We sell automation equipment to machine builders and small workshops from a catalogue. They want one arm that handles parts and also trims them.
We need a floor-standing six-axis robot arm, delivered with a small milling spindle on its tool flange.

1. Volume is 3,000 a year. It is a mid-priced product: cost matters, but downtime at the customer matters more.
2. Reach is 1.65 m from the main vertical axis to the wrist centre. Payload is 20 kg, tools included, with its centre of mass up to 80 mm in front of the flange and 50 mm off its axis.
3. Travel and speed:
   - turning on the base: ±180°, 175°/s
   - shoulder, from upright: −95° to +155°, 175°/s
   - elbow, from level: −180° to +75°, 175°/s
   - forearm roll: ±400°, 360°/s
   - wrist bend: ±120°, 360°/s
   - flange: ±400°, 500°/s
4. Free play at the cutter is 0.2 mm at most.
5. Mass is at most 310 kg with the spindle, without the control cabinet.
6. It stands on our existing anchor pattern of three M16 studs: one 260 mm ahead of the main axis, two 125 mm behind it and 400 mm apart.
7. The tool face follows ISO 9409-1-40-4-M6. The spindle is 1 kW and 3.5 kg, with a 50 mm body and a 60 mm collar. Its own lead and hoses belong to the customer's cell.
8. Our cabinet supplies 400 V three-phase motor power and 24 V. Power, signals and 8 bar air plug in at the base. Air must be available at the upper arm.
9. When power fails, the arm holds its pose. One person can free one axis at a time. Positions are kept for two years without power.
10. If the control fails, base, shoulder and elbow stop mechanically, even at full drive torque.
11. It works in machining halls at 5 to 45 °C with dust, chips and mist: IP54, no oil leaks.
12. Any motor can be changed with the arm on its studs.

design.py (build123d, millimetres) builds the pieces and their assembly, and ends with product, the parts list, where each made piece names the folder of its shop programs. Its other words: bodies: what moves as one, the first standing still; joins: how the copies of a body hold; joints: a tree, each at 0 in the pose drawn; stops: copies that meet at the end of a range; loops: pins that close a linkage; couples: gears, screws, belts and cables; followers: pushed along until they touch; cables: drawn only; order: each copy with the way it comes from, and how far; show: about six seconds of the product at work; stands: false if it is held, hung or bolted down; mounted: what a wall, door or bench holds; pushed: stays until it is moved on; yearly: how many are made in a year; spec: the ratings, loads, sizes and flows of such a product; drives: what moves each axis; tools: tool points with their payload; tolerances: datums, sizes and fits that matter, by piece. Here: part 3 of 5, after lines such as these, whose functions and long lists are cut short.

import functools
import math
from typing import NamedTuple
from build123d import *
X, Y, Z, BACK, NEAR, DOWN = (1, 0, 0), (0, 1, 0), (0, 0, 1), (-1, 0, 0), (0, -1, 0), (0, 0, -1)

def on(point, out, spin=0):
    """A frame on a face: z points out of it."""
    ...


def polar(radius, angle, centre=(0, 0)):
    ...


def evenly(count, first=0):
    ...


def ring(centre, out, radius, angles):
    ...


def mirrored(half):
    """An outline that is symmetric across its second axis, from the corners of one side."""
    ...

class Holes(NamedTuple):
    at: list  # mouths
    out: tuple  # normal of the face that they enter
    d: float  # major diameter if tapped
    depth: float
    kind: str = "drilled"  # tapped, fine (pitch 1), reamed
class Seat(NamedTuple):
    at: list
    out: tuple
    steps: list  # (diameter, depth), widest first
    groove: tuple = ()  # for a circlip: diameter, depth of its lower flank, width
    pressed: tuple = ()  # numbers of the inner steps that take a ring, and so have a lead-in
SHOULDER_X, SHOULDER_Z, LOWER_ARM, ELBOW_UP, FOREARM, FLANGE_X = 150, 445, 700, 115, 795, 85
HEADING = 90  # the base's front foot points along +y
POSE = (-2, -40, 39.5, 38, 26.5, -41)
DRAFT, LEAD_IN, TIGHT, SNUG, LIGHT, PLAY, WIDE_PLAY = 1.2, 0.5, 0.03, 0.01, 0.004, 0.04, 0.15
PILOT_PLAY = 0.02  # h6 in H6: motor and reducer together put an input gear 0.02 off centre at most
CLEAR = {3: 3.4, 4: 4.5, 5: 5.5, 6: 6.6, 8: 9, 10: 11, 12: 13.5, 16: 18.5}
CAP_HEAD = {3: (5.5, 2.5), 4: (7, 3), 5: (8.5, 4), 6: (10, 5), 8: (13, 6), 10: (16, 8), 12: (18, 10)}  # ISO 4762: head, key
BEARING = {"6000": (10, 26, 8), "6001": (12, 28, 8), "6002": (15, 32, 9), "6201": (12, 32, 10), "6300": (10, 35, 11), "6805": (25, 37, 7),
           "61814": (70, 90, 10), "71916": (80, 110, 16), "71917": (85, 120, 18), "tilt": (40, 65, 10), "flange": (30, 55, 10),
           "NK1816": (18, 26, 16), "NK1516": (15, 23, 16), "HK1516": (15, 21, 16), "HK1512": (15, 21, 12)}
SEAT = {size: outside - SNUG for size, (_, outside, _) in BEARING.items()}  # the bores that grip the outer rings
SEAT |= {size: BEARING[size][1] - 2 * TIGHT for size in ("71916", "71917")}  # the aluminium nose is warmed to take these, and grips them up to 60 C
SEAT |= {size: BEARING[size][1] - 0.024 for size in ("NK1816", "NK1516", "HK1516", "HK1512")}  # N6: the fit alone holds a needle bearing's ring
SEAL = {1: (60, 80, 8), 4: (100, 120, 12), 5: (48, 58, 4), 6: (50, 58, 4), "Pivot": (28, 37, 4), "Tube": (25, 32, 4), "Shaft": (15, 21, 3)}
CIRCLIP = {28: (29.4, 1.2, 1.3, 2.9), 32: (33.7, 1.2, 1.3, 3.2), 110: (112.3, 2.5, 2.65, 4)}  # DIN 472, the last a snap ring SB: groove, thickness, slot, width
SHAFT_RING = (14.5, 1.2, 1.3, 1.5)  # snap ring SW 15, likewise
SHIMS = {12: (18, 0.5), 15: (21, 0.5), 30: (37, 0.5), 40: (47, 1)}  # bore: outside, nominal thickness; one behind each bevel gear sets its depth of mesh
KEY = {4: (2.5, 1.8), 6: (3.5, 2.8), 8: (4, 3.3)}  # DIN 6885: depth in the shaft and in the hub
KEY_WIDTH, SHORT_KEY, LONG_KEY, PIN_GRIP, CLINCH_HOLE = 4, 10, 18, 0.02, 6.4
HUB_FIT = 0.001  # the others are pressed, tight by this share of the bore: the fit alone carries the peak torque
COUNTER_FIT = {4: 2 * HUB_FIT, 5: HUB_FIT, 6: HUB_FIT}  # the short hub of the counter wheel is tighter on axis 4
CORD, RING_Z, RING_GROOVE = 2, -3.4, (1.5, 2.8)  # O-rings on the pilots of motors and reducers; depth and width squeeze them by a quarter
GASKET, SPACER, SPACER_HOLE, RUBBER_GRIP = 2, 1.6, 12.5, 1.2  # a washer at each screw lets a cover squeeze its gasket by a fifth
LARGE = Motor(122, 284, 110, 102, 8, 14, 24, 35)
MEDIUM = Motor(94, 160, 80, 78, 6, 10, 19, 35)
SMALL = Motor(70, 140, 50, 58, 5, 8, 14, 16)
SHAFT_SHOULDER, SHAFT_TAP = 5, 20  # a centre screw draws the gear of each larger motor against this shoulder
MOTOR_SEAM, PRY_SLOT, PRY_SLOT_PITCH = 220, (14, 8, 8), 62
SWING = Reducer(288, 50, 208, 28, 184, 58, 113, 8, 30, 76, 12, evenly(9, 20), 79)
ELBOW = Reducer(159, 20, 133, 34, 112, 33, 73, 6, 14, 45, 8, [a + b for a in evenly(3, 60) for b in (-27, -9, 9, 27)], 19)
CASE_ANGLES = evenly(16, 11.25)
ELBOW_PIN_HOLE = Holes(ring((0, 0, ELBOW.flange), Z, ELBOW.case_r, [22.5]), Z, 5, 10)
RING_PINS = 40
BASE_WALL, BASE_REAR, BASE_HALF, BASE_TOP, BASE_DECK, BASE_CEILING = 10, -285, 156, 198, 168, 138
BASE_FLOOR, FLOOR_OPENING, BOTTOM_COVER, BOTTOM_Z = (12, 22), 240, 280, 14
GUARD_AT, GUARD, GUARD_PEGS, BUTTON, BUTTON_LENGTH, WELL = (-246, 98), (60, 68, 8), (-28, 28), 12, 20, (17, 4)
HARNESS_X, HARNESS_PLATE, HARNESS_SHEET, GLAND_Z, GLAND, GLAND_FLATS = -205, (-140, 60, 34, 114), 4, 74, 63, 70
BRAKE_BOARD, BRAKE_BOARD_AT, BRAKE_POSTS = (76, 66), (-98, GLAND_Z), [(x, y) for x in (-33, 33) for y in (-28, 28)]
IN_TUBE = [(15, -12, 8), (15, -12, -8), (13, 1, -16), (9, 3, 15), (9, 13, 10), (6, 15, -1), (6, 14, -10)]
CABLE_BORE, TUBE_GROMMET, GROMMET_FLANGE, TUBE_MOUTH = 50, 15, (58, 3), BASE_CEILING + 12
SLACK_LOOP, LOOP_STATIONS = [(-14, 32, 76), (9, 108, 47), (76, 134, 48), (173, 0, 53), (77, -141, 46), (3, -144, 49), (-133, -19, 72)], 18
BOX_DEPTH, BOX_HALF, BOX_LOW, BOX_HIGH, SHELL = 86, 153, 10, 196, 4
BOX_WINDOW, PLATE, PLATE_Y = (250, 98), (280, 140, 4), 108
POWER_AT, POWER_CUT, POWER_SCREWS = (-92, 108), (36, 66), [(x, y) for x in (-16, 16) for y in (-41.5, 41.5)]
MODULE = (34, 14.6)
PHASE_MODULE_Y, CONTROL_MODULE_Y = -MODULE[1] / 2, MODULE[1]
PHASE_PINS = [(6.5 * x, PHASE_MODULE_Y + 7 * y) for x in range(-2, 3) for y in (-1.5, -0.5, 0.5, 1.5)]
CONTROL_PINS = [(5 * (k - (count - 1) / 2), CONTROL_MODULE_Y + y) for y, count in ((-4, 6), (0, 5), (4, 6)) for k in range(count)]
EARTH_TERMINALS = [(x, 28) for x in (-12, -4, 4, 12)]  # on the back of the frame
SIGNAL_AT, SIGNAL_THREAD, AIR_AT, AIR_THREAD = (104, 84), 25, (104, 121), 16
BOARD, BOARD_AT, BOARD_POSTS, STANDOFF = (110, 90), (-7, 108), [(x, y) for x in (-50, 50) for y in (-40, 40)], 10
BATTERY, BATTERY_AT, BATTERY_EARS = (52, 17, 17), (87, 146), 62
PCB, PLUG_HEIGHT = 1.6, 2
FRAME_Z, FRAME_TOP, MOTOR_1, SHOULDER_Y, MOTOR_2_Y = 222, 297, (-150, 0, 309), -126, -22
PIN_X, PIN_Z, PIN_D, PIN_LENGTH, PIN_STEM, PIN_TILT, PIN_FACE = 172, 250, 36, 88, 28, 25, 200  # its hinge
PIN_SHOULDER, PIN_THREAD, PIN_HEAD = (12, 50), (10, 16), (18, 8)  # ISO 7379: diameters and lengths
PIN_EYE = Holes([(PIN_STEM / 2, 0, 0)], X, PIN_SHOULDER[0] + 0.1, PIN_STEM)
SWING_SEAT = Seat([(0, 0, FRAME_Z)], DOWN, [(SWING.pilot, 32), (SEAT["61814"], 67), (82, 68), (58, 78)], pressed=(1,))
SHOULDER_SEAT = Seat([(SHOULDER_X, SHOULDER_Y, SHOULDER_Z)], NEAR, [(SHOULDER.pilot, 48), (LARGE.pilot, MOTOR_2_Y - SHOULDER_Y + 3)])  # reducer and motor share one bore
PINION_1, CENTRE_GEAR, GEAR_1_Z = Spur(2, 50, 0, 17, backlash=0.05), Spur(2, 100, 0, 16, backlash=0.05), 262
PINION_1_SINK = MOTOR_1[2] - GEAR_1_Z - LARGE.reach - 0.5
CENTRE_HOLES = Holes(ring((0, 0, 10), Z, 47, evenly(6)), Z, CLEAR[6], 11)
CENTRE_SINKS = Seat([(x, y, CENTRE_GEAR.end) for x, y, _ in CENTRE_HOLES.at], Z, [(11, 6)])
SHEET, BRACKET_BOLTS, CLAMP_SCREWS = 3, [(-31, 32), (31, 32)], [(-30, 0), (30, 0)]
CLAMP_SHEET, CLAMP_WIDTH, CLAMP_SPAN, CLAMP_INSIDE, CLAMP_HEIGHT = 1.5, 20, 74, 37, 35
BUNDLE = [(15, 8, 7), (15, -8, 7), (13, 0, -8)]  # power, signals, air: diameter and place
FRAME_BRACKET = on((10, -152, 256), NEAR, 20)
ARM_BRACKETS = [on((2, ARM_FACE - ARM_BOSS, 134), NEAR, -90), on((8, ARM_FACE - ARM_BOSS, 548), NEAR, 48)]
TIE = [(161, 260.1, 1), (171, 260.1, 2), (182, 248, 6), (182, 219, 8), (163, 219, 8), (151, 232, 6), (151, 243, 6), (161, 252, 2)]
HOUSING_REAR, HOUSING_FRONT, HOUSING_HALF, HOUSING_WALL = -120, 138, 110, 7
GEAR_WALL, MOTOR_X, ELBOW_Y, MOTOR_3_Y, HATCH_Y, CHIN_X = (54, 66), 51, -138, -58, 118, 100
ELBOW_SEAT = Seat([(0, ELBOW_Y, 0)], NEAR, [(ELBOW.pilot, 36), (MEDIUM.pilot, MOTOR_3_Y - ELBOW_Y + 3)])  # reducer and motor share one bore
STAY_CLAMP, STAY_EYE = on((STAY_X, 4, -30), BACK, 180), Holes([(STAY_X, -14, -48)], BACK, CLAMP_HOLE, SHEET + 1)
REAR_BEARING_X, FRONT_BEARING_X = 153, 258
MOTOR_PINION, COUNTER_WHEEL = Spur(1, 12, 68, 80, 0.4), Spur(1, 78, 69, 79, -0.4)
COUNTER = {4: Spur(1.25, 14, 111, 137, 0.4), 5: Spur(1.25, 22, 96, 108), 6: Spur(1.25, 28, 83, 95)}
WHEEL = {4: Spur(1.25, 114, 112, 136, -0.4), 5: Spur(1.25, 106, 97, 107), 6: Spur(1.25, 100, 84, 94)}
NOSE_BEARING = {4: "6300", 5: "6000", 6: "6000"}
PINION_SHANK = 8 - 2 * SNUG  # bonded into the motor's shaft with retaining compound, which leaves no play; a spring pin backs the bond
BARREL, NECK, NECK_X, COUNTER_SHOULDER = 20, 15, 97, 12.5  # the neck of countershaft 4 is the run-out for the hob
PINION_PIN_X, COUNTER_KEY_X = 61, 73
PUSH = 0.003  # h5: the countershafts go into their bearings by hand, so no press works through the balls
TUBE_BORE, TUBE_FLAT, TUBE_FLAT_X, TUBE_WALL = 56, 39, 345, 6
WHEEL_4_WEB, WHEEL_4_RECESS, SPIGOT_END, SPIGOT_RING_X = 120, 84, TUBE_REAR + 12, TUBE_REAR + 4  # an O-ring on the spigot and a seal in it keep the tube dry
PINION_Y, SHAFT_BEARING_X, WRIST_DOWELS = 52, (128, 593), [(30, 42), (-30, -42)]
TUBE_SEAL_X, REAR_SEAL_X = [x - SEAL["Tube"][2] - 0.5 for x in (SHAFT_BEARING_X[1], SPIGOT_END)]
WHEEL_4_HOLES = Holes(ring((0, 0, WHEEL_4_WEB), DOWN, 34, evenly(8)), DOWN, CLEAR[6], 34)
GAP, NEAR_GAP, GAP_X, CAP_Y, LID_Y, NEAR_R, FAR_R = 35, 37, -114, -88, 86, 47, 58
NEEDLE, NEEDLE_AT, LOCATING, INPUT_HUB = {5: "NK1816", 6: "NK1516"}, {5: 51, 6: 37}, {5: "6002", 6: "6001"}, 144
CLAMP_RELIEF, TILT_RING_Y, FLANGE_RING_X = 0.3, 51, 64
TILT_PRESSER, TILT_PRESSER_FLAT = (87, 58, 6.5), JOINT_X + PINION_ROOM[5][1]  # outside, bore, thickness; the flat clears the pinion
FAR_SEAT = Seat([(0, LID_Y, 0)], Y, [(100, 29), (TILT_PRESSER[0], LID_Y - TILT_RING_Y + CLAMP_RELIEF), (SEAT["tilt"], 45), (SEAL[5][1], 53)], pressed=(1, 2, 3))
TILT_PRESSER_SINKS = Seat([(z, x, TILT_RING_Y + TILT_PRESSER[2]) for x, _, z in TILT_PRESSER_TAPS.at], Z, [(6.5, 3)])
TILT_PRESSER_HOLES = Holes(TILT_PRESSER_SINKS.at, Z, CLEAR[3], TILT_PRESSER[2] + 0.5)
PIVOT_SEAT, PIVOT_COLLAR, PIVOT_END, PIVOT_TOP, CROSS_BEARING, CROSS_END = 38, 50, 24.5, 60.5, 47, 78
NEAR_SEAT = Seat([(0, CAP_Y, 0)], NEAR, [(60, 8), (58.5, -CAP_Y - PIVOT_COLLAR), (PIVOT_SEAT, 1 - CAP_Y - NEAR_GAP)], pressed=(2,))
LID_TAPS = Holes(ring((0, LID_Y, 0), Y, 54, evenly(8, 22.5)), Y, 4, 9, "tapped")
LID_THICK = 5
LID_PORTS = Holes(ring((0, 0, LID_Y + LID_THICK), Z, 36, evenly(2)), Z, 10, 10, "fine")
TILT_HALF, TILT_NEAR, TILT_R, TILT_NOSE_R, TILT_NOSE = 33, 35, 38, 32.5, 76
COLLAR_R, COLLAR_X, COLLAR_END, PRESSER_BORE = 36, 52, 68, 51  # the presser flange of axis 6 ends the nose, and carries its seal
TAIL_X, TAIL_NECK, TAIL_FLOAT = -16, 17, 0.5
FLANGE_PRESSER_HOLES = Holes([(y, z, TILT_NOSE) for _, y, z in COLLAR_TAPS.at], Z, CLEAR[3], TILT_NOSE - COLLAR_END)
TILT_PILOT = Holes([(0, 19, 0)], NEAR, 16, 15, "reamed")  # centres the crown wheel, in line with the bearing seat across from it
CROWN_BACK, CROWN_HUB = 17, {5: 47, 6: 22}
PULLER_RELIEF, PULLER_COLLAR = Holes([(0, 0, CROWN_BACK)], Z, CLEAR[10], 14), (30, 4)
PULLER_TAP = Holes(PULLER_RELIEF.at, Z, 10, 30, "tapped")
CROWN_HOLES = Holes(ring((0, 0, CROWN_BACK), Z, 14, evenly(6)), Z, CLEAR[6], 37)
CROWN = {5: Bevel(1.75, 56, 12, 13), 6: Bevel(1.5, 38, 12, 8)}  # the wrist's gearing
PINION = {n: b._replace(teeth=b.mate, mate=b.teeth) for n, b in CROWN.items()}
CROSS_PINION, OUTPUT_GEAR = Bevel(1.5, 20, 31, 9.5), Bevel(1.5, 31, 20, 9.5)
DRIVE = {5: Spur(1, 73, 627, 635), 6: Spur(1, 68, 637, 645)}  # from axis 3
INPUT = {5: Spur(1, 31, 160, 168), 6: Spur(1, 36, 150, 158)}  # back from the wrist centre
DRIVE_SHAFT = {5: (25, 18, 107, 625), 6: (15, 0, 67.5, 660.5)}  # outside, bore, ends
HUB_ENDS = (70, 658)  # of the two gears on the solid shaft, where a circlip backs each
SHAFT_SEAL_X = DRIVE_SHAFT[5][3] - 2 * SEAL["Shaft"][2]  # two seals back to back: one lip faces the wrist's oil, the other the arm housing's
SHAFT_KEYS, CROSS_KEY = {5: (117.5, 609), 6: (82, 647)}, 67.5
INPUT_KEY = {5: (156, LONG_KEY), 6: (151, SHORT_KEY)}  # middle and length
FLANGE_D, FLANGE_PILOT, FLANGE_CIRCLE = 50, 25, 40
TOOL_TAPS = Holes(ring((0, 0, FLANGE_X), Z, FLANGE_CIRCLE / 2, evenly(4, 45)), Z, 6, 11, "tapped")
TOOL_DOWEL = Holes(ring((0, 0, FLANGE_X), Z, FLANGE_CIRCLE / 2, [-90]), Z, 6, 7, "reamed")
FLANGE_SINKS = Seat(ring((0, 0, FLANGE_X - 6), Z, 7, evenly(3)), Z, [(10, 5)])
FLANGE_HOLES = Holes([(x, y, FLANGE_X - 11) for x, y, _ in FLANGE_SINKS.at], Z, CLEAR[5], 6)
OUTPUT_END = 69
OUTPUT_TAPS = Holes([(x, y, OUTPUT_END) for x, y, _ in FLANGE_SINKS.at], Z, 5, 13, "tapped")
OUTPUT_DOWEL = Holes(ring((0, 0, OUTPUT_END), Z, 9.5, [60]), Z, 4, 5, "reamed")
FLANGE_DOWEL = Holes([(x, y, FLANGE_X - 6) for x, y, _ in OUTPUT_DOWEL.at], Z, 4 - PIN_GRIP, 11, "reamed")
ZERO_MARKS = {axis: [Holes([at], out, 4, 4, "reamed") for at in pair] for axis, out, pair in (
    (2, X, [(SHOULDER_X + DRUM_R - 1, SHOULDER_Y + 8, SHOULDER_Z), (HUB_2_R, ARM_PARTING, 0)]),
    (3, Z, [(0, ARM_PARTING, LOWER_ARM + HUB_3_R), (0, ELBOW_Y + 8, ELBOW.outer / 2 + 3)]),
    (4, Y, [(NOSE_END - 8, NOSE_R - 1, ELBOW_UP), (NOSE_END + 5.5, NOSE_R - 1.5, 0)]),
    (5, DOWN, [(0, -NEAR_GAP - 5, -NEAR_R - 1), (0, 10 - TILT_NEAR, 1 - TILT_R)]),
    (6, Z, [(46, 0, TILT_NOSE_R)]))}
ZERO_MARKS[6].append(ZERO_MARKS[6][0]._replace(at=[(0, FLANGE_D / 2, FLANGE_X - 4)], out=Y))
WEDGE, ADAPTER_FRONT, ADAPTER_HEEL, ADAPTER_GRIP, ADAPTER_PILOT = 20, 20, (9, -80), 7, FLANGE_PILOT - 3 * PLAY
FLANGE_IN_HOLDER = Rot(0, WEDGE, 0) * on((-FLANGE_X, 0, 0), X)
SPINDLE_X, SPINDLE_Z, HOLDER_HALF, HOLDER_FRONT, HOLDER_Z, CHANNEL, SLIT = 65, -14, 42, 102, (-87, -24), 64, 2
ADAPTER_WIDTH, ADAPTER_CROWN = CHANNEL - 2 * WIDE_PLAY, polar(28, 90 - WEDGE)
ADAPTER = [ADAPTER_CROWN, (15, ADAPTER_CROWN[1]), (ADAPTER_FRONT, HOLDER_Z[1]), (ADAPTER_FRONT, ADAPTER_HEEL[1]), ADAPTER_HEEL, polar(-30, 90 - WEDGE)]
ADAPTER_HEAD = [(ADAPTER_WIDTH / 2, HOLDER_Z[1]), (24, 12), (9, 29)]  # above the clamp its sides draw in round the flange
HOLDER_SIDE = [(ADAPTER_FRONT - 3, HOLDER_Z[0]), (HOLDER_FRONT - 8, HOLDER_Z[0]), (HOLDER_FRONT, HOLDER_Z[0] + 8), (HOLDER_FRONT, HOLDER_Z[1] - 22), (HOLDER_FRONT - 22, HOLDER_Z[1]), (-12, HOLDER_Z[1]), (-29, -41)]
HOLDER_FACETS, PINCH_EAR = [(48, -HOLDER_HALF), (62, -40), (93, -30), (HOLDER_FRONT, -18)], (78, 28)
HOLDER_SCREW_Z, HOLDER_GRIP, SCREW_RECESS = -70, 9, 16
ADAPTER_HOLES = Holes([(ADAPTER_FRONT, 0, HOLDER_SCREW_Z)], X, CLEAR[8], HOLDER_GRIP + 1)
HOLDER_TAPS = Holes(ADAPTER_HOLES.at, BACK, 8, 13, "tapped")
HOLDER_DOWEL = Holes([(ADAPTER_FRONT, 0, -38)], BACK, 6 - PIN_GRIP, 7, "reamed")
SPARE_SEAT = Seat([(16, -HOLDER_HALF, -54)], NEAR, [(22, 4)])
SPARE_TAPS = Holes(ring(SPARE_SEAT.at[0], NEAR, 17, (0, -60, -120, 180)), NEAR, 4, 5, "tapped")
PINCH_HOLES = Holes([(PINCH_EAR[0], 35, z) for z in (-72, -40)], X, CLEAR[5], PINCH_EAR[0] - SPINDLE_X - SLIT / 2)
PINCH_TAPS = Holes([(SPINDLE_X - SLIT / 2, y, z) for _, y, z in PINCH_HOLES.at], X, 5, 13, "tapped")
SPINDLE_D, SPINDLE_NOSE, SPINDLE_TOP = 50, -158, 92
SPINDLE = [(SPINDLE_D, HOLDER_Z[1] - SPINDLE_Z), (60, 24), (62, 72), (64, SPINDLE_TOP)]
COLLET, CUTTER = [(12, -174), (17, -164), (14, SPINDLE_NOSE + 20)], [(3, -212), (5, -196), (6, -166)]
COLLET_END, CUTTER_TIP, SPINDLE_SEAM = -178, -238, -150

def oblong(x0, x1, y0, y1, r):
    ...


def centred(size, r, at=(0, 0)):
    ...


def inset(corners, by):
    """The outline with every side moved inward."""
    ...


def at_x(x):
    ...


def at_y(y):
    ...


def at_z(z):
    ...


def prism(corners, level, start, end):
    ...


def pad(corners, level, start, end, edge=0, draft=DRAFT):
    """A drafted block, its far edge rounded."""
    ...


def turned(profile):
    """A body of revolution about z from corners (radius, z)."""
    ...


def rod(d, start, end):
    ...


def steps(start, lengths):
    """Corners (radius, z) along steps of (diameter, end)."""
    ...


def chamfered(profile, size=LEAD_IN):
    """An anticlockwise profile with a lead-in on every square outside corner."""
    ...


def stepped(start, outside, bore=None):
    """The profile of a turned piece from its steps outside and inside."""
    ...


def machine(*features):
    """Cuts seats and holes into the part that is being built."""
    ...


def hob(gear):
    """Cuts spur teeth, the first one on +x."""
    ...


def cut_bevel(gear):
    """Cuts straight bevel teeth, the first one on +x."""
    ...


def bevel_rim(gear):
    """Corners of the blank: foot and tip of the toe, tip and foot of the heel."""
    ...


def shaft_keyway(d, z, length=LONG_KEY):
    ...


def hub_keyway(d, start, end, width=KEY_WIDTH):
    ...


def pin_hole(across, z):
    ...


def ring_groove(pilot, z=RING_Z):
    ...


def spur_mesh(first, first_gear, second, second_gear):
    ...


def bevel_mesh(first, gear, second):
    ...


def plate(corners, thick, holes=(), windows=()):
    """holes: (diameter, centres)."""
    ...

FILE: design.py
def tube_grommet_body():
    """Its flange lies on the tube's end, against the weight and pull of the lines."""
    rim, thick = GROMMET_FLANGE[0] / 2, GROMMET_FLANGE[1]
    return turned([(0, -thick), (rim - 0.2, -thick), (rim, 0), ((CABLE_BORE + RUBBER_GRIP) / 2, 0), (CABLE_BORE / 2 + 0.4, TUBE_GROMMET), (0, TUBE_GROMMET)])


def make_tube_grommet():
    with BuildPart() as grommet:
        add(tube_grommet_body())
        add([Pos(x, -y) * rod(d, -GROMMET_FLANGE[1], TUBE_GROMMET) for d, x, y in IN_TUBE], mode=Mode.SUBTRACT)
    return grommet.part


def liner_body():
    return pad(centred((CLAMP_INSIDE + RUBBER_GRIP, CLAMP_HEIGHT + RUBBER_GRIP), 4), at_z, 0, CLAMP_WIDTH, draft=0.5)


def make_clamp_liner():
    with BuildPart() as liner:
        add(liner_body())
        add([Pos(x, y) * rod(d, 0, CLAMP_WIDTH) for d, x, y in [*BUNDLE, (13, 0, 2)]], mode=Mode.SUBTRACT)
    return liner.part


def make_measurement_board():
    return plate(centred(BOARD, 3), PCB, [(3.2, BOARD_POSTS)])


def make_brake_board():
    return plate(centred(BRAKE_BOARD, 3), PCB, [(3.2, BRAKE_POSTS)])


# ======== Turned pieces and gears: the profile is what the lathe leaves

def swing_pinion_profile():
    top = MOTOR_1[2] - GEAR_1_Z - SHAFT_SHOULDER
    return stepped(0, [(PINION_1.tip, PINION_1.end), (40, top)], [(32, PINION_1_SINK), (LARGE.shaft, top)])


def make_swing_pinion():
    with BuildPart() as pinion:
        add(turned(swing_pinion_profile()))
        hub_keyway(LARGE.shaft, 0, MOTOR_1[2] - GEAR_1_Z, LARGE.screw)
        hob(PINION_1)
    return pinion.part


def centre_gear_profile():
    (journal, _, width), hub = BEARING["61814"], CENTRE_GEAR.end + 1
    return stepped(0, [(CENTRE_GEAR.tip, CENTRE_GEAR.end), (75, hub), (journal + SNUG, hub + width)], [(SWING.hollow - 1, 6.5), (63, hub + width)])


def make_centre_gear():
    with BuildPart() as gear:
        add(turned(centre_gear_profile()))
        machine(CENTRE_SINKS, CENTRE_HOLES)
        hob(CENTRE_GEAR)
    return gear.part


def cable_tube_profile():
    """Its lower mouth is flared, where the lines swing."""
    (_, shoulder), (seat, _) = SWING_SEAT.steps[2:]
    start, top = TUBE_MOUTH, FRAME_TOP + 3
    outside = steps(start, [(SEAL[1][0], FRAME_Z + shoulder), (seat + 3 * TIGHT, top)])
    return chamfered([*outside, (CABLE_BORE / 2, top), (CABLE_BORE / 2, start + 12), (CABLE_BORE / 2 + 2, start + 2), (CABLE_BORE / 2 + 3.5, start)])


def make_cable_tube():
    with BuildPart() as tube:
        add(turned(cable_tube_profile()))
    return tube.part


def stop_pin_profile():
    return stepped(-PIN_LENGTH, [(PIN_D, -42), (PIN_STEM, 14)])


def make_stop_pin():
    with BuildPart() as pin:
        add(turned(stop_pin_profile()))
        machine(PIN_EYE)
    return pin.part


def motor_pinion_profile():
    return stepped(MOTOR_X + 1, [(PINION_SHANK, MOTOR_PINION.start), (MOTOR_PINION.tip, MOTOR_PINION.end)])


MOTOR_PINION_PIN = pin_hole(PINION_SHANK, PINION_PIN_X)


def make_motor_pinion():
    with BuildPart() as pinion:
        add(turned(motor_pinion_profile()))
        machine(MOTOR_PINION_PIN)
        hob(MOTOR_PINION)
    return pinion.part


def counter_wheel_profile():
    wheel = COUNTER_WHEEL
    return stepped(GEAR_WALL[1], [(15, GEAR_WALL[1] + 1), (24, wheel.start), (wheel.tip, wheel.end)], [(12, wheel.end)])


def make_counter_wheel():
    with BuildPart() as wheel:
        add(turned(counter_wheel_profile()))
        hub_keyway(12, GEAR_WALL[1], COUNTER_WHEEL.end)
        hob(COUNTER_WHEEL)
    return wheel.part


def countershaft_profile(n):
    pinion, (journal, _, width) = COUNTER[n], BEARING["6000"]
    neck = [(BARREL, NECK_X), (NECK, pinion.start)] if n == 4 else [(16, pinion.start)]
    return stepped(GEAR_WALL[1] - width, [(journal - PUSH, GEAR_WALL[1] + 0.2), (12 * (1 + COUNTER_FIT[n]), COUNTER_WHEEL.end), *neck, (pinion.tip, pinion.end), (COUNTER_SHOULDER, HOUSING_FRONT), (journal - PUSH, HOUSING_FRONT + BEARING[NOSE_BEARING[n]][2])])


def make_countershaft(n):
    with BuildPart() as shaft:
        add(turned(countershaft_profile(n)))
        shaft_keyway(12, COUNTER_KEY_X, SHORT_KEY)
        hob(COUNTER[n])
    return shaft.part


def wheel_profile(n):
    wheel, bearing_x = WHEEL[n], SHAFT_BEARING_X[0]
    if n == 4:
        bore = [(WHEEL_4_RECESS, WHEEL_4_WEB), (SEAT["6805"], bearing_x + BEARING["6805"][2]), (30, REAR_SEAL_X), (SEAL["Tube"][1], SPIGOT_END)]
        return stepped(wheel.start, [(wheel.tip, wheel.end), (88, REAR_BEARING_X), (TUBE_BORE + LIGHT, SPIGOT_END)], bore)
    d, _, start, _ = DRIVE_SHAFT[n]
    if n == 5:
        return stepped(wheel.start, [(wheel.tip, wheel.end), (40, WHEEL[4].start - 1), (32, bearing_x)], [(SEAT["6002"], start - 1), (29, start), (d * (1 - HUB_FIT), bearing_x)])
    return stepped(HUB_ENDS[0], [(24, wheel.start), (wheel.tip, wheel.end), (24, WHEEL[5].start)], [(d * (1 - HUB_FIT), WHEEL[5].start)])


def make_wheel(n):
    with BuildPart() as wheel:
        add(turned(wheel_profile(n)))
        if n == 4:
            ring_groove(TUBE_BORE + LIGHT, SPIGOT_RING_X)
            machine(WHEEL_4_HOLES)
        else:
            hub_keyway(DRIVE_SHAFT[n][0], *DRIVE_SHAFT[n][2:])
        hob(WHEEL[n])
    return wheel.part


def drive_shaft_profile(n):
    d, bore, start, end = DRIVE_SHAFT[n]
    seat = SEAL["Shaft"][1] / 2
    inside = [(seat + LEAD_IN, end), (seat, end - LEAD_IN), (seat, SHAFT_SEAL_X), (bore / 2, SHAFT_SEAL_X)] if bore else [(0, end)]
    return [*stepped(start, [(d, end)])[:-2], *inside, (bore / 2, start)]


SHAFT_GROOVES = {5: [], 6: [(SHAFT_RING[0], z, z + SHAFT_RING[2]) for z in (HUB_ENDS[0] + 0.05 - SHAFT_RING[2], HUB_ENDS[1] - 0.05)]}


def make_drive_shaft(n):
    with BuildPart() as shaft:
        add(turned(drive_shaft_profile(n)))
        for z in SHAFT_KEYS[n]:
            shaft_keyway(DRIVE_SHAFT[n][0], z)
        for floor, *ends in SHAFT_GROOVES[n]:
            add(rod(DRIVE_SHAFT[n][0], *ends) - rod(floor, *ends), mode=Mode.SUBTRACT)
    return shaft.part


def drive_gear_profile(n):
    gear, (d, _, _, end) = DRIVE[n], DRIVE_SHAFT[n]
    if n == 5:
        start = SHAFT_BEARING_X[1] + BEARING["6805"][2]
        return stepped(start, [(32, start + 3), (40, gear.start), (gear.tip, gear.end)], [(d * (1 - HUB_FIT), end), (29, end + 1), (SEAT["6002"], gear.end)])
    return stepped(DRIVE[5].end, [(24, gear.start), (gear.tip, gear.end), (24, HUB_ENDS[1])], [(d * (1 - HUB_FIT), HUB_ENDS[1])])


def make_drive_gear(n):
    with BuildPart() as gear:
        add(turned(drive_gear_profile(n)))
        hub_keyway(DRIVE_SHAFT[n][0], *DRIVE_SHAFT[n][2:])
        hob(DRIVE[n])
    return gear.part


def input_gear_profile(n):
    gear, d = INPUT[n], BEARING[LOCATING[n]][0]
    return stepped(INPUT_HUB, [(d + 7, INPUT_HUB + 2), (d + 11, gear.start), (gear.tip, gear.end)], [(d, gear.end)])


def make_input_gear(n):
    with BuildPart() as gear:
        add(turned(input_gear_profile(n)))
        hub_keyway(BEARING[LOCATING[n]][0], INPUT_HUB, INPUT[n].end)
        hob(INPUT[n])
    return gear.part


def pinion_blank(gear, shank):
    """A bevel pinion on its shaft; the back cone runs down to the shank's first step."""
    _, toe, heel, _ = bevel_rim(gear)
    wall = steps(heel[1] + (heel[0] - shank[0][0] / 2) * gear.teeth / gear.mate, shank)
    return chamfered([(0, toe[1]), toe, heel, *wall, (0, wall[-1][1])])


def end_tap(z):
    return Holes([(0, 0, z)], Z, 4, 10, "tapped")


def pinion_shaft_profile(n):
    """Ball bearing and input gear share one diameter, so that the overhung end has no step."""
    (race, _, needles), (journal, _, width) = BEARING[NEEDLE[n]], BEARING[LOCATING[n]]
    return pinion_blank(PINION[n], [(race, NEEDLE_AT[n] + needles + 1), (race - 0.5, INPUT_HUB - width - SHIMS[journal][1]), (journal + SNUG, INPUT[n].end - 0.5)])


def make_pinion_shaft(n):
    with BuildPart() as shaft:
        add(turned(pinion_shaft_profile(n)))
        shaft_keyway(BEARING[LOCATING[n]][0], *INPUT_KEY[n])
        machine(end_tap(INPUT[n].end - 0.5))
        cut_bevel(PINION[n])
    return shaft.part


def cross_shaft_profile():
    _, toe, heel, foot = bevel_rim(CROSS_PINION)
    journal = BEARING["6201"][0]
    shank = steps(foot[1], [(BEARING["HK1516"][0], CROSS_BEARING - SHIMS[journal][1]), (journal + SNUG, CROSS_END - 0.5)])
    return chamfered([(0, toe[1]), toe, heel, foot, *shank, (0, CROSS_END - 0.5)])


def make_cross_shaft():
    with BuildPart() as shaft:
        add(turned(cross_shaft_profile()))
        shaft_keyway(BEARING["6201"][0], CROSS_KEY)
        machine(end_tap(CROSS_END - 0.5))
        cut_bevel(CROSS_PINION)
    return shaft.part


def crown_profile(n):
    rim = bevel_rim(CROWN[n])
    hub, back = (CROWN_HUB[n], rim[0][1]), (rim[-1][0], CROWN_BACK)
    if n == 5:  # the journal ends short of the tilt housing, so that the screws clamp shim, inner ring and seal sleeve
        start = TILT_HALF - 8 - PINION_Y
        shank = steps(start, [(TILT_PILOT.d - SNUG, TILT_HALF + CLAMP_RELIEF - PINION_Y), (BEARING["tilt"][0] + SNUG, 0), hub])
        return chamfered([(0, start), *shank, *rim, back, (0, CROWN_BACK)])
    journal, _, width = BEARING["6201"]
    bore, start, end = journal / 2, CROSS_BEARING + width + SHIMS[journal][1] - PINION_Y, CROSS_END - PINION_Y
    collar = steps(CROWN_BACK, [(CROWN_HUB[n], end - PULLER_COLLAR[1]), (PULLER_COLLAR[0], end)])
    return chamfered([(bore, start), *steps(start, [hub]), *rim, back, *collar, (bore, end)])


def make_crown_wheel(n):
    with BuildPart() as crown:
        add(turned(crown_profile(n)))
        if n == 5:
            machine(CROWN_HOLES, PULLER_RELIEF, PULLER_TAP)
        else:
            hub_keyway(BEARING["6201"][0], 0, CROSS_END - PINION_Y)
        cut_bevel(CROWN[n])
    return crown.part


def output_gear_profile():
    rim, journal = bevel_rim(OUTPUT_GEAR), BEARING["flange"][0]
    shank = steps(rim[-1][1], [(2 * rim[-1][0], 22), (37, TILT_NOSE - 22 - SHIMS[journal][1]), (journal + SNUG, OUTPUT_END)])
    race, _, needles = BEARING["HK1512"]
    tail = steps(TAIL_X - needles + TAIL_FLOAT, [(race, TAIL_X + 2 * TAIL_FLOAT), (TAIL_NECK, rim[0][1])])
    return chamfered([(0, tail[0][1]), *tail, *rim[:-1], *shank, (0, OUTPUT_END)])


def make_output_gear():
    with BuildPart() as gear:
        add(turned(output_gear_profile()))
        machine(OUTPUT_TAPS, OUTPUT_DOWEL)
        cut_bevel(OUTPUT_GEAR)
    return gear.part


def tool_flange_profile():
    start, web, floor = FLANGE_RING_X, OUTPUT_END + CLAMP_RELIEF, FLANGE_X - 6
    outside = steps(start, [(37, start + 3), (FLANGE_D, FLANGE_X)])
    return chamfered([(0, web), (15, web), (15, start), *outside, (FLANGE_PILOT / 2, FLANGE_X), (FLANGE_PILOT / 2, floor), (0, floor)])


def make_tool_flange():
    with BuildPart() as flange:
        add(turned(tool_flange_profile()))
        machine(TOOL_TAPS, TOOL_DOWEL, FLANGE_SINKS, FLANGE_HOLES, FLANGE_DOWEL, ZERO_MARKS[6][1])
    return flange.part


def flange_presser_profile():
    _, seat, width = SEAL[6]
    outside = [(SEAT["flange"] - PLAY, COLLAR_END + CLAMP_RELIEF), (2 * COLLAR_R, TILT_NOSE)]
    bore = [(PRESSER_BORE, TILT_NOSE - width - 0.5), (seat, TILT_NOSE)]
    return chamfered(steps(FLANGE_RING_X, outside) + steps(FLANGE_RING_X, bore)[::-1], 0.3)


def make_flange_presser():
    with BuildPart() as presser:
        add(turned(flange_presser_profile()))
        machine(FLANGE_PRESSER_HOLES)
    return presser.part


def tilt_presser_profile():
    outside, bore, thick = TILT_PRESSER
    return stepped(TILT_RING_Y, [(outside - WIDE_PLAY, TILT_RING_Y + thick)], [(bore, TILT_RING_Y + thick)])

def make_tilt_presser():
    with BuildPart() as presser:
        add(turned(tilt_presser_profile()))
        split(bisect_by=at_y(TILT_PRESSER_FLAT), keep=Keep.BOTTOM)
        machine(TILT_PRESSER_SINKS, TILT_PRESSER_HOLES)
    return presser.part


def pivot_sleeve_profile():
    journal, _, width = BEARING["6805"]
    outside = [(journal + SNUG, PIVOT_END + width), (SEAL["Pivot"][0], NEAR_GAP), (PIVOT_SEAT + TIGHT, PIVOT_COLLAR), (PIVOT_SEAT + 2, PIVOT_TOP)]
    return stepped(PIVOT_END, outside, [(SEAT["HK1516"], CROSS_BEARING - 3), (27, CROSS_BEARING), (SEAT["6201"], PIVOT_TOP)])


CROSS_CLIP = CROSS_BEARING + BEARING["6201"][2]
PIVOT_GROOVE = CIRCLIP[32][0], CROSS_CLIP - 0.05, CROSS_CLIP - 0.05 + CIRCLIP[32][2]


def make_pivot_sleeve():
    with BuildPart() as sleeve:
        add(turned(pivot_sleeve_profile()))
        add(rod(*PIVOT_GROOVE), mode=Mode.SUBTRACT)
    return sleeve.part


def seal_sleeve_profile():
    return stepped(TILT_HALF, [(SEAL[5][0], TILT_HALF + 8)], [(40 + PLAY, TILT_HALF + 8)])


def make_seal_sleeve():
    with BuildPart() as sleeve:
        add(turned(seal_sleeve_profile()))
    return sleeve.part


def wrist_cover_profile():
    bore, start, top = FAR_SEAT.steps[0][0], LID_Y - 7, LID_Y + LID_THICK
    spigot = steps(start, [(bore - 2 * PLAY, start + 2), (bore - 1.6 * CORD, start + 4.65), (bore - 2 * PLAY, LID_Y)])
    return [(0, LID_Y - 3), (44, LID_Y - 3), (44, start), (spigot[0][0] - LEAD_IN, start), (spigot[0][0], start + 1), *spigot[1:], (FAR_R, LID_Y), (FAR_R, top - LEAD_IN), (FAR_R - LEAD_IN, top), (0, top)]


WRIST_COVER_HOLES = Holes([(z, x, LID_Y + LID_THICK) for x, _, z in LID_TAPS.at], Z, CLEAR[4], LID_THICK + 0.5)


def make_wrist_cover():
    with BuildPart() as cover:
        add(turned(wrist_cover_profile()))
        machine(WRIST_COVER_HOLES, LID_PORTS)
    return cover.part


def wrist_cap_profile():
    r, start, top = NEAR_SEAT.steps[0][0] / 2 + 1.5 * TIGHT, -CAP_Y - 8, -CAP_Y - 1
    return chamfered([(0, top - 2.5), (26, top - 2.5), (26, start), (r, start), (r, top), (0, top)])


def make_wrist_cap():
    with BuildPart() as cap:
        add(turned(wrist_cap_profile()))
    return cap.part


# ======== Spindle holder

ADAPTER_BOLTS = Holes(TOOL_TAPS.at, DOWN, CLEAR[6], ADAPTER_GRIP + 1)
ADAPTER_DOWELS = TOOL_DOWEL._replace(out=DOWN, d=6 - PIN_GRIP, depth=6), HOLDER_DOWEL._replace(out=X, d=6)
ADAPTER_SINKS = Seat([(x, y, FLANGE_X + 40) for x, y, _ in TOOL_TAPS.at], Z, [(12, 40 - ADAPTER_GRIP)])


def make_spindle_adapter():
    with BuildPart() as adapter:
        add(prism(ADAPTER, at_y, -ADAPTER_WIDTH / 2, ADAPTER_WIDTH / 2))
        add(prism(mirrored([(ADAPTER_WIDTH / 2, HOLDER_Z[0]), *ADAPTER_HEAD]), at_x, -ADAPTER_FRONT, ADAPTER_FRONT), mode=Mode.INTERSECT)
        add(FLANGE_IN_HOLDER * rod(ADAPTER_PILOT, FLANGE_X - 3, FLANGE_X))
        with BuildSketch(at_x(ADAPTER_FRONT - HOLDER_GRIP)):
            SlotCenterPoint((0, ADAPTER_HEEL[1]), (0, HOLDER_SCREW_Z), SCREW_RECESS)
        extrude(amount=-SCREW_RECESS, mode=Mode.SUBTRACT)
        machine(ADAPTER_HOLES, ADAPTER_DOWELS[1])
        with Locations(FLANGE_IN_HOLDER):
            machine(ADAPTER_BOLTS, ADAPTER_DOWELS[0], ADAPTER_SINKS)
    return adapter.part


def holder_plan():
    """Facets on the near side, the ear for the pinch screws on the far one."""
    rear, (ear, root), (front, edge) = HOLDER_SIDE[-1][0] - 1, PINCH_EAR, HOLDER_FACETS[-1]
    return [(rear, -HOLDER_HALF), *HOLDER_FACETS, (front, -edge), (front - root - edge, root), (ear, root), (ear, HOLDER_HALF), (rear, HOLDER_HALF)]


HOLDER_BORE = Seat([(SPINDLE_X, 0, HOLDER_Z[1])], Z, [(SPINDLE_D, HOLDER_Z[1] - HOLDER_Z[0] + 0.5)])


def make_spindle_clamp():
    with BuildPart() as clamp:
        add(prism(HOLDER_SIDE, at_y, -HOLDER_HALF, HOLDER_HALF))
        add(prism(holder_plan(), at_z, *HOLDER_Z), mode=Mode.INTERSECT)
        with BuildSketch(at_z(HOLDER_Z[0])):
            with Locations((ADAPTER_FRONT, 0)):
                Rectangle(HOLDER_FRONT, CHANNEL, align=(Align.MAX, Align.CENTER))
            with Locations((SPINDLE_X, HOLDER_HALF)):
                Rectangle(SLIT, HOLDER_HALF)
        extrude(amount=HOLDER_Z[1] - HOLDER_Z[0], mode=Mode.SUBTRACT)
        machine(HOLDER_BORE, HOLDER_TAPS, HOLDER_DOWEL, SPARE_SEAT, SPARE_TAPS, PINCH_HOLES, PINCH_TAPS)
    return clamp.part


# ======== Bought: servo motors, their flange on z = 0 and their shaft toward -z

def motor_section(m):
    half, notch = m.side / 2, m.holes / 2 - m.screw - 1
    quarter = [(half, notch, 2), (notch, notch, m.screw / 2), (notch, half, 2)]
    return [(*tuple(Vector(x, y).rotate(Axis.Z, a))[:2], r) for a in evenly(4) for x, y, r in quarter]


def motor_inside(m):
    """The room's diameter, and where stator, brake and resolver end."""
    return round(0.84 * m.side), *[round(share * m.length) for share in (0.58, 0.74, 0.88)]


def motor_sockets(m):
    """Power and resolver plugs."""
    if m == SMALL:
        return [on((0, y, m.length), Z) for y in (-12, 12)]
    if m == MEDIUM:  # angled, right under the hatch, and turned toward a corner notch
        return [Rot(0, 0, 45) * on((-15, y, m.length + 8), X) for y in (11, -11)]
    return [on((m.side / 2, 0, m.length - z), X) for z in (52, 30)]


def make_motor_case(m):
    bore, _, brake, _ = motor_inside(m)
    half, top = m.side / 2, m.length - 4
    with BuildPart() as case:
        add(prism(centred((m.side, m.side), m.screw + 2), at_z, 0, m.flange))
        with GridLocations(m.holes, m.holes, 2, 2):
            Hole(CLEAR[m.screw] / 2)
        add(rod(m.pilot - (WIDE_PLAY if m == SMALL else PILOT_PLAY), -7, 0) - rod(m.pilot - 10, -7, -3))
        ring_groove(m.pilot)
        add(prism(motor_section(m), at_z, m.flange, top))
        if m == LARGE:
            flutes = [Pos(half, 9 * k) * rod(5, m.flange + 3, 204) for k in range(-4, 5)]
            add([Rot(0, 0, a) * flute for a in evenly(4) for flute in flutes], mode=Mode.SUBTRACT)
            add(prism([(-half - 1, 251), (8 - half, 256), (8 - half, top), (-half - 1, top)], at_x, -half, half), mode=Mode.SUBTRACT)
            add([Pos(x, 4 - half) * rod(7, 250, 260) for x in (-28, 28)])
            add(prism(centred((m.side + 2, m.side + 2), 1), at_z, MOTOR_SEAM, MOTOR_SEAM + 1) - prism(inset(motor_section(m), 0.8), at_z, MOTOR_SEAM, MOTOR_SEAM + 1), mode=Mode.SUBTRACT)
            with GridLocations(PRY_SLOT_PITCH, m.side, 2, 2):
                Box(*PRY_SLOT, mode=Mode.SUBTRACT)
        add(turned([(0, -3), *steps(-3, [(m.shaft + 7, 2), (2 * m.shaft + 6, m.flange), (bore, brake), (2 * m.shaft + 6, brake + m.flange - 2), (bore, top)]), (0, top)]), mode=Mode.SUBTRACT)
        if m == LARGE:
            add([socket * rod(18, -2, 5) for socket in motor_sockets(m)])
    return case.part


def make_motor_lid(m):
    half, notch = m.side / 2, m.holes / 2 - m.screw - 1
    near = half - 8 * (m == LARGE)
    corners = mirrored([(notch - 8, -near), (half, 8 - notch), (half, notch - 8), (notch - 8, half)])
    with BuildPart() as lid:
        add(prism([(x, max(y, -near), r) for x, y, r in motor_section(m)], at_z, m.length - 4, m.length))
        add([Pos(*p) * rod(m.screw - 1, m.length, m.length + 3) for p in inset(corners, 4)])
        if m == SMALL:
            add([socket * rod(14, 0, 5) for socket in motor_sockets(m)])
        elif m == MEDIUM:
            add([socket * (prism(oblong(-8, 8, -9, 7.5, 3), at_z, -16, 0) + rod(14, 0, 5)) for socket in motor_sockets(m)])
    return lid.part


def sleeve(outer, inner, start, end):
    with BuildPart() as part:
        add(turned(stepped(start, [(outer, end)], [(inner, end)])))
    return part.part


def make_stator(m):
    bore, end, _, _ = motor_inside(m)
    start, gap = m.flange + 4, round(0.58 * bore) + 1
    with BuildPart() as stator:
        add(turned(stepped(start, [(bore - 8, start + 10), (bore, end - 10), (bore - 8, end)], [(gap + 4, start + 10), (gap, end - 10), (gap + 4, end)])))
    return stator.part


def make_rotor(m):
    bore, stator, _, resolver = motor_inside(m)
    with BuildPart() as rotor:
        add(turned(stepped(-m.reach, [(m.shaft + SNUG, -SHAFT_SHOULDER), (m.shaft + 6, m.flange + 14), (round(0.58 * bore), stator - 10), (m.shaft + 6, resolver)])))
        if m == SMALL:
            add(rod(8, -m.reach, 0), mode=Mode.SUBTRACT)
            machine(pin_hole(m.shaft + SNUG, MOTOR_X - PINION_PIN_X))
        else:
            add(rod(m.screw, -m.reach, SHAFT_TAP - m.reach), mode=Mode.SUBTRACT)
            add(on((m.shaft / 2, 0, -m.reach / 2 - 3), X, 90) * prism(centred((m.reach - 14, m.screw), m.screw / 2 - 0.1), at_z, -3, KEY[m.screw][1] - 0.3))
    return rotor.part


def make_brake(m):
    bore, stator, brake, _ = motor_inside(m)
    return sleeve(bore, m.shaft + 6.4, stator + 4, brake)


def make_resolver(m):
    _, _, brake, resolver = motor_inside(m)
    return sleeve(2 * m.shaft + 16, m.shaft + 7, brake + m.flange - 2, resolver)


def make_motor_bearing(m):
    return sleeve(2 * m.shaft + 6, m.shaft + 6 + PLAY, 0, m.flange - 2)


# ======== Bought: cycloidal reducers

def reducer_inside(r):
    """The case's inner radius, the cranks' circle, one layer's thickness, and where rear flange, discs and main bearing start."""
    bore, layer = r.carrier / 2 + 0.5, 10 if r.outer > 200 else 8
    return bore, (bore + r.hollow / 2) / 2 - 2, layer, layer + 1 - r.back, 2 * layer + 2 - r.back, 4 * layer + 3 - r.back


def make_reducer_case(r):
    bore, _, layer, _, discs, _ = reducer_inside(r)
    rim = [(r.outer / 2, 14, 30), (r.outer / 2 - 19, r.flange, 3)] if r == SWING else [(r.outer / 2, r.flange, 1), (bore + 5, r.flange), (bore + 5, r.output - 5)]
    with BuildPart() as case:
        add(turned([(bore, -r.back), ((r.pilot - PILOT_PLAY) / 2, -r.back, 1), ((r.pilot - PILOT_PLAY) / 2, 0), (r.outer / 2, 0), *rim, (bore, rim[-1][1])]))
        ring_groove(r.pilot)
        add([Pos(*polar(bore - 1, a)) * rod(5, discs, discs + 2 * layer) for a in evenly(RING_PINS)])
        head = turned([(0, 0), *steps(0, [(CLEAR[r.case_screw], r.case_grip), (CAP_HEAD[r.case_screw][0] + 1, r.flange + 1)]), (0, r.flange + 1)])
        add([Pos(*polar(r.case_r, a)) * head for a in CASE_ANGLES], mode=Mode.SUBTRACT)
        if r == SWING:
            add(Rot(0, 0, -6) * prism(oblong(-11, 11, 12, 60, 8), at_y, 131, r.outer), mode=Mode.SUBTRACT)
        elif r == ELBOW:
            machine(ELBOW_PIN_HOLE)
    return case.part


def make_reducer_carrier(r):
    bore, cranks, layer, rear, _, front = reducer_inside(r)
    with BuildPart() as carrier:
        add(rod(2 * bore - 18, rear, rear + layer))
        add([Pos(*polar(cranks, a)) * rod(2.4 * layer, rear, front) for a in evenly(3, 60)])
        add(turned(stepped(front, [(2 * bore - 18, front + layer + 6), (r.carrier - WIDE_PLAY, r.output)])))
        holes = [Pos(*polar(r.output_r, a)) * rod(r.output_screw, r.output - 2 * r.output_screw + 1, r.output) for a in r.output_angles]
        journals = [Pos(*polar(cranks, a)) * rod(1.4 * layer, rear, front + layer) for a in evenly(3)]
        add([rod(r.hollow, rear, r.output if r == SWING else front), *holes, *journals], mode=Mode.SUBTRACT)
        if r == ELBOW:
            add(rod(10, front, r.output), mode=Mode.SUBTRACT)
        elif r == SWING:  # the seat of the centre gear's lower bearing
            add(rod(94, rear + layer, rear + layer + 3))
            machine(Seat([(0, 0, rear)], DOWN, [(SEAT["61814"], layer), (82, layer + 1), (72, layer + 4)]))
    return carrier.part


def make_cycloid_disc(r):
    bore, cranks, layer, _, _, _ = reducer_inside(r)
    with BuildPart() as disc:
        with BuildSketch():
            with BuildLine():
                Spline([polar(bore - 6 + (-1) ** k, a, (1, 0)) for k, a in enumerate(evenly(2 * RING_PINS - 2))], periodic=True)
            make_face()
            Circle(48 if r == SWING else r.hollow / 2 + 2, mode=Mode.SUBTRACT)
            with PolarLocations(cranks, 6):
                Circle(1.3 * layer, mode=Mode.SUBTRACT)
        extrude(amount=layer - 0.5)
    return disc.part


def make_crankshaft(r):
    _, cranks, layer, rear, discs, front = reducer_inside(r)
    with BuildPart() as crank:
        add(turned(stepped(-r.back, [(2 * cranks - r.hollow, rear - 1), (1.4 * layer, discs), (2.6 * layer, front - 1), (1.4 * layer, front + layer)])))
    return crank.part


def make_main_bearing(r):
    bore, _, layer, _, _, _ = reducer_inside(r)
    return sleeve(2 * bore, 2 * bore - 18 + PLAY, 0, layer)


def make_reducer_seal(r):
    bore = reducer_inside(r)[0]
    return make_seal(2 * bore - 18, 2 * bore, 5.5, grip=0)


def make_reducer_input(r, m=None, motor_face=0):
    """It comes loose with the reducer."""
    _, _, _, rear, discs, _ = reducer_inside(r)
    with BuildPart() as gear:
        if m:
            start, floor, top = SHAFT_SHOULDER - motor_face, m.reach + 0.5 - motor_face, discs - 1
            add(turned(stepped(start, [(m.shaft + 14, -r.back - 2), (r.hollow - 0.1, top)], [(m.shaft, floor), (CLEAR[m.screw], top)])))
            hub_keyway(m.shaft, start, floor, m.screw)
        else:
            face, top = FRAME_Z - GEAR_1_Z, discs + 1
            add(turned(stepped(face - 6, [(r.hollow - 1 - PLAY, face), (106, -r.back - 2), (r.hollow - 0.1, rear), (BEARING["61814"][0] + SNUG, top)], [(64, top)])))
            add([Pos(x, y) * rod(6, face, -r.back) for x, y, _ in CENTRE_HOLES.at], mode=Mode.SUBTRACT)
    return gear.part


# ======== Bought: standard parts

def hexagon(flats, start, end):
    return prism([polar(flats / math.sqrt(3), a) for a in evenly(6)], at_z, start, end)


@functools.cache
def make_screw(standard, d, length):
    (head, key), tip = CAP_HEAD[d], min(0.12 * d, 0.6)
    shank = [(0, -length), (d / 2 - tip, -length), (d / 2, tip - length), (d / 2, 0)]
    with BuildPart() as screw:
        if standard == "ISO4762":
            add(turned([*shank, (head / 2, 0), (head / 2, 0.9 * d), (0.45 * head, d), (0, d)]))
            add(hexagon(key, 0.45 * d, d), mode=Mode.SUBTRACT)
        else:
            add([turned([*shank, (0, 0)]), hexagon(head, 0, 0.65 * d)])
    return screw.part


def make_shoulder_screw():
    (d, length), (head, height) = PIN_SHOULDER, PIN_HEAD
    with BuildPart() as screw:
        add(turned(chamfered([(0, -PIN_THREAD[1]), *steps(-PIN_THREAD[1], [(PIN_THREAD[0], 0), (d - PILOT_PLAY, length), (head, length + height)]), (0, length + height)], 0.2)))
        add(hexagon(6, length + 3, length + height), mode=Mode.SUBTRACT)
    return screw.part


def make_washer(bore, outer, thick):
    with BuildPart() as washer:
        add(rod(outer, 0, thick))
        Hole(bore / 2)
    return washer.part


def make_nut(d, flats, height):
    with BuildPart() as nut:
        add(hexagon(flats, 0, height))
        Hole(d / 2)
    return nut.part


def make_pin(d, length):
    with BuildPart() as pin:
        add(turned(chamfered([(0, min(length, 0)), (d / 2, min(length, 0)), (d / 2, max(length, 0)), (0, max(length, 0))], 0.3)))
    return pin.part


def make_key(length):
    with BuildPart() as key:
        with BuildSketch():
            SlotOverall(length, KEY_WIDTH)
        extrude(amount=KEY_WIDTH)
    return key.part


def make_standoff():
    with BuildPart() as post:
        add([hexagon(5.5, 0, STANDOFF), rod(3, -PLATE[2], 0)])
        add(rod(3, 3, STANDOFF), mode=Mode.SUBTRACT)
    return post.part


def make_oil_plug():
    with BuildPart() as plug:
        add(turned(stepped(-8, [(10, 0)])))
        add(hexagon(5, -4, 0), mode=Mode.SUBTRACT)
    return plug.part


def make_clinch_nut():
    with BuildPart() as nut:
        add([rod(CLINCH_HOLE, -0.9, 0), rod(8.7, 0, 2)])
        Hole(2.5)
    return nut.part


def make_damper_bush():
    with BuildPart() as bush:
        add([rod(7, 0, 2), rod(10, 2, 3)])
        Hole(2.65)
    return bush.part


def make_drain_coupling():
    with BuildPart() as coupling:
        add([turned(stepped(-9, [(10, 0), (12, 16), (16, 30), (13, 38)])), hexagon(17, 0, 8)])
    return coupling.part


def make_bearing_ring(size, outer):
    """The outer ring includes the rolling elements, which lie below its faces."""
    bore, outside, width = BEARING[size]
    race, rim = [round(bore + share * (outside - bore), 1) / 2 for share in (0.32, 0.75)]
    if outer:
        section = [(rim, 0.3), (rim, 0), (outside / 2, 0), (outside / 2, width), (rim, width), (rim, width - 0.3), (race + 0.1, width - 0.3), (race + 0.1, 0.3)]
    else:
        section = [(bore / 2, 0), (race, 0), (race, width), (bore / 2, width)]
    with BuildPart() as bearing:
        add(turned(chamfered(section, 0.3)))
    return bearing.part


def make_needle_bearing(size):
    """Ring and needles are one; they run on the hardened shaft."""
    bore, outside, width = BEARING[size]
    with BuildPart() as bearing:
        add(turned(chamfered([*steps(0, [(outside, width)]), *steps(width, [(bore + TIGHT, 0)])], 0.2)))
    return bearing.part


def make_seal(shaft, bore, width, grip=0.3):
    """Drawn free: lip and rim stand a little into shaft and bore."""
    shaft, room = shaft - grip, (bore - shaft) / 2 + grip
    section = [(0.15, 0), (0.93, 0), (1, 0.1), (1, 0.9), (0.93, 1), (0.74, 1), (0.72, 0.3), (0.36, 0.3), (0.4, 0.92), (0.18, 0.92), (0, 0.72), (0.15, 0.3)]
    with BuildPart() as seal:
        add(turned([(shaft / 2 + a * room, b * width) for a, b in section]))
    return seal.part


def make_o_ring(bore, cord=CORD):
    with BuildPart() as o_ring:
        Torus((bore + cord) / 2, cord / 2)
    return o_ring.part


def make_circlip(size):
    groove, thick, _, width = CIRCLIP[size]
    with BuildPart() as clip:
        with BuildSketch():
            Circle(groove / 2)
            with Locations((0, -0.1 * width)):
                Circle(groove / 2 - 0.9 * width, mode=Mode.SUBTRACT)
            with Locations([polar(groove / 2 - 0.9 * width, a) for a in (-110, -70)]):
                Circle(min(0.7 * width, 3))
                Circle(1, mode=Mode.SUBTRACT)
            Rectangle(0.18 * groove, groove, align=(Align.CENTER, Align.MAX), mode=Mode.SUBTRACT)
        extrude(amount=thick)
    return clip.part


def make_snap_ring(sizes, outward):
    groove, thick, _, width = sizes
    inner, outer = sorted((groove / 2, groove / 2 + outward * width))
    with BuildPart() as clip:
        with BuildSketch():
            Circle(outer)
            Circle(inner, mode=Mode.SUBTRACT)
            Rectangle(0.1 * groove, groove, align=(Align.CENTER, Align.MAX), mode=Mode.SUBTRACT)
        extrude(amount=thick)
    return clip.part


def make_cable_tie():
    with BuildPart() as tie:
        add(prism(inset(TIE, -1), at_y, -1.8, 1.8))
        add(prism(TIE, at_y, -1.8, 1.8), mode=Mode.SUBTRACT)
    return tie.part


@functools.cache
def slack_loop():
    """Sections of the bundle from the gland to the cable tube. They don't roll, so the lines lie untwisted with axis 1 in the middle of its range."""
    middle = Edge.make_spline([Vector(p) for p in ((0, 0, TUBE_MOUTH), *SLACK_LOOP, (HARNESS_X + 10, 0, GLAND_Z))], [Vector(DOWN), Vector(BACK)], scale=False)
    sections = [Plane.XY.offset(TUBE_MOUTH)]
    for k in range(1, LOOP_STATIONS + 1):
        ahead = -middle.tangent_at(k / LOOP_STATIONS)
        sections.insert(0, Plane(middle.position_at(k / LOOP_STATIONS), x_dir=sections[0].y_dir.cross(ahead), z_dir=ahead))
    return [section.location for section in sections]


def make_harness_gland():
    """Its two halves and its slit insert are drawn as one"""
    with BuildPart() as gland:
        add([rod(GLAND, -12, 0), Rot(0, 0, 90) * hexagon(GLAND_FLATS, 0, 16)])
        for d, x, y in IN_TUBE:
            _, across, height = (slack_loop()[0] * Pos(x, y)).position
            add(Pos(-across, height - GLAND_Z) * rod(d, -12, 16), mode=Mode.SUBTRACT)
    return gland.part


def make_brake_button():
    """Its flush cap is drawn at rest"""
    with BuildPart() as button:
        add(turned(stepped(-BUTTON_LENGTH, [(BUTTON - 2, -12), (BUTTON, 0), (BUTTON + 2, 1.5)])))
        add(rod(9.4, 0.5, 1.5) - rod(9, 0.5, 1.5), mode=Mode.SUBTRACT)
    return button.part


def make_power_socket():
    with BuildPart() as socket:
        add(prism(centred((43, 93), 4), at_z, 0, 4))
        with Locations(POWER_SCREWS):
            Hole(CLEAR[4] / 2)
        add(prism(centred((43, 73), 5), at_z, 4, 24))
        add(prism(inset(centred(POWER_CUT, 3), 0.5), at_z, -16, 0))
        add(prism(centred((36, 66), 3), at_z, 8, 24), mode=Mode.SUBTRACT)
        for places, y in ((2, PHASE_MODULE_Y), (1, CONTROL_MODULE_Y)):
            add(prism(inset(centred((MODULE[0], places * MODULE[1]), 1.5, (0, y)), 0.2), at_z, 8, 10))
        with Locations(PHASE_PINS):
            add(rod(2.5, 10, 19))
        with Locations(CONTROL_PINS):
            add(rod(1.6, 10, 19))
        with Locations(EARTH_TERMINALS):
            add(rod(3, -16, -8), mode=Mode.SUBTRACT)
    return socket.part


def make_signal_socket():
    with BuildPart() as socket:
        add(turned(stepped(-16, [(SIGNAL_THREAD, 0), (34, 3), (28, 14)])))
        add(rod(22, 5, 14), mode=Mode.SUBTRACT)
        with PolarLocations(7, 8):
            add(rod(1.6, 5, 11))
    return socket.part


def make_air_fitting():
    with BuildPart() as fitting:
        add([rod(AIR_THREAD, -16, 0), hexagon(19, 0, 7), rod(13, 7, 22)])
        Hole(4)
    return fitting.part


def make_dust_cap(bore):
    with BuildPart() as cap:
        add(turned([(0, 0), (bore / 2 - 0.2, 0), (bore / 2 - 0.2, -0.7 * bore), (bore / 2 + 2, -0.7 * bore), (bore / 2 + 2, 2, 1.5), (0, 2)]))
    return cap.part


def make_battery():
    with BuildPart() as battery:
        add(prism(centred((BATTERY_EARS + 8, 10), 4), at_z, 0, 2))
        add(pad(centred(BATTERY, 3), at_z, 0, BATTERY[2], edge=2))
        with GridLocations(BATTERY_EARS, 0, 2, 1):
            Hole(CLEAR[3] / 2)
    return battery.part


SPINDLE_PORTS = ring((0, 0, SPINDLE_TOP + 14), Z, 22, evenly(6, -50))


def make_spindle():
    with BuildPart() as spindle:
        add(turned(stepped(SPINDLE_NOSE, SPINDLE)))
        add(rod(SPINDLE_D, SPINDLE_SEAM, SPINDLE_SEAM + 0.6) - rod(SPINDLE_D - 1, SPINDLE_SEAM, SPINDLE_SEAM + 0.6), mode=Mode.SUBTRACT)
        add([Pos(x, y) * rod(7, SPINDLE_TOP, z) for x, y, z in SPINDLE_PORTS] + [rod(18, SPINDLE_TOP, SPINDLE_TOP + 20)])
        add(rod(COLLET[-1][0] + PLAY, SPINDLE_NOSE, COLLET[-1][1]), mode=Mode.SUBTRACT)
    return spindle.part


def make_collet():
    with BuildPart() as collet:
        add(turned(stepped(COLLET_END, COLLET)))
        add(rod(CUTTER[-1][0] - TIGHT, COLLET_END, CUTTER[-1][1]), mode=Mode.SUBTRACT)
    return collet.part


def make_cutter():
    with BuildPart() as cutter:
        add(turned(stepped(CUTTER_TIP, CUTTER)))
    return cutter.part


# ======== Where everything stands

WORLD = Location()
FLOOR = Rot(0, 0, HEADING)
FRAME = FLOOR * Rot(0, 0, POSE[0])
ARM = FRAME * Pos(SHOULDER_X, 0, SHOULDER_Z) * Rot(0, POSE[1], 0)
HOUSING = ARM * Pos(0, 0, LOWER_ARM) * Rot(0, POSE[2], 0)
TUBE = HOUSING * Pos(0, 0, ELBOW_UP) * Rot(POSE[3], 0, 0)
WRIST = TUBE * Pos(FOREARM, 0, 0)
TILT = WRIST * Rot(0, POSE[4], 0)
ORIGIN = (0, 0, 0)
FLANGE = TILT * on(ORIGIN, X, POSE[5])
TOOL = FLANGE * FLANGE_IN_HOLDER.inverse()
QUILL = TOOL * Pos(SPINDLE_X, 0, SPINDLE_Z)
BOX = FLOOR * on((BASE_REAR - SPACER, 0, 0), BACK, 180)
PANEL = BOX * Pos(0, 0, BOX_DEPTH + SPACER)
HARNESS = FLOOR * on((HARNESS_X, 0, 0), BACK, 180)
BRAKES = HARNESS * Pos(*BRAKE_BOARD_AT, HARNESS_SHEET + STANDOFF)
BOTTOM = FLOOR * on((0, 0, BOTTOM_Z - SPACER), DOWN)
LID = HOUSING * on((HOUSING_REAR - SPACER, 0, 0), BACK, 180)
SIDE_LID = HOUSING * on((0, HATCH_Y + SPACER, 0), Y)
UNDER_COVER = Pos(0, 0, -(GASKET + SPACER) / 2)
FAR_SIDE, NEAR_SIDE = WRIST * on(ORIGIN, Y), WRIST * on(ORIGIN, NEAR)
CASE = {1: FRAME * on(SWING_SEAT.at[0], DOWN), 2: FRAME * on(SHOULDER_SEAT.at[0], NEAR), 3: HOUSING * on(ELBOW_SEAT.at[0], NEAR)}
CARRIER = {1: FLOOR * on(SWING_SEAT.at[0], DOWN), 2: ARM * on((0, SHOULDER_Y, 0), NEAR), 3: ARM * on((0, ELBOW_Y, LOWER_ARM), NEAR)}
BRACKETS = [("frame", FRAME * FRAME_BRACKET), *[("lower arm", ARM * b) for b in ARM_BRACKETS]]
CLAMPS = [*[(body, place * Pos(0, 0, SHEET)) for body, place in BRACKETS], ("arm housing", HOUSING * STAY_CLAMP)]

# Each train is set in mesh from its output back to its motor.
CENTRE = FRAME * Pos(0, 0, GEAR_1_Z)
SWING_PINION = spur_mesh(CENTRE, CENTRE_GEAR, CENTRE * Pos(MOTOR_1[0], 0), PINION_1)
CROSS = bevel_mesh(FLANGE, OUTPUT_GEAR, NEAR_SIDE)
CROWNS = {5: TILT * on((0, PINION_Y, 0), Y), 6: CROSS * Pos(0, 0, PINION_Y)}
PINIONS = {n: bevel_mesh(CROWNS[n], CROWN[n], WRIST * on((0, y, 0), BACK)) for n, y in ((5, PINION_Y), (6, -PINION_Y))}
SHAFTS = {4: TUBE * on(ORIGIN, X)}
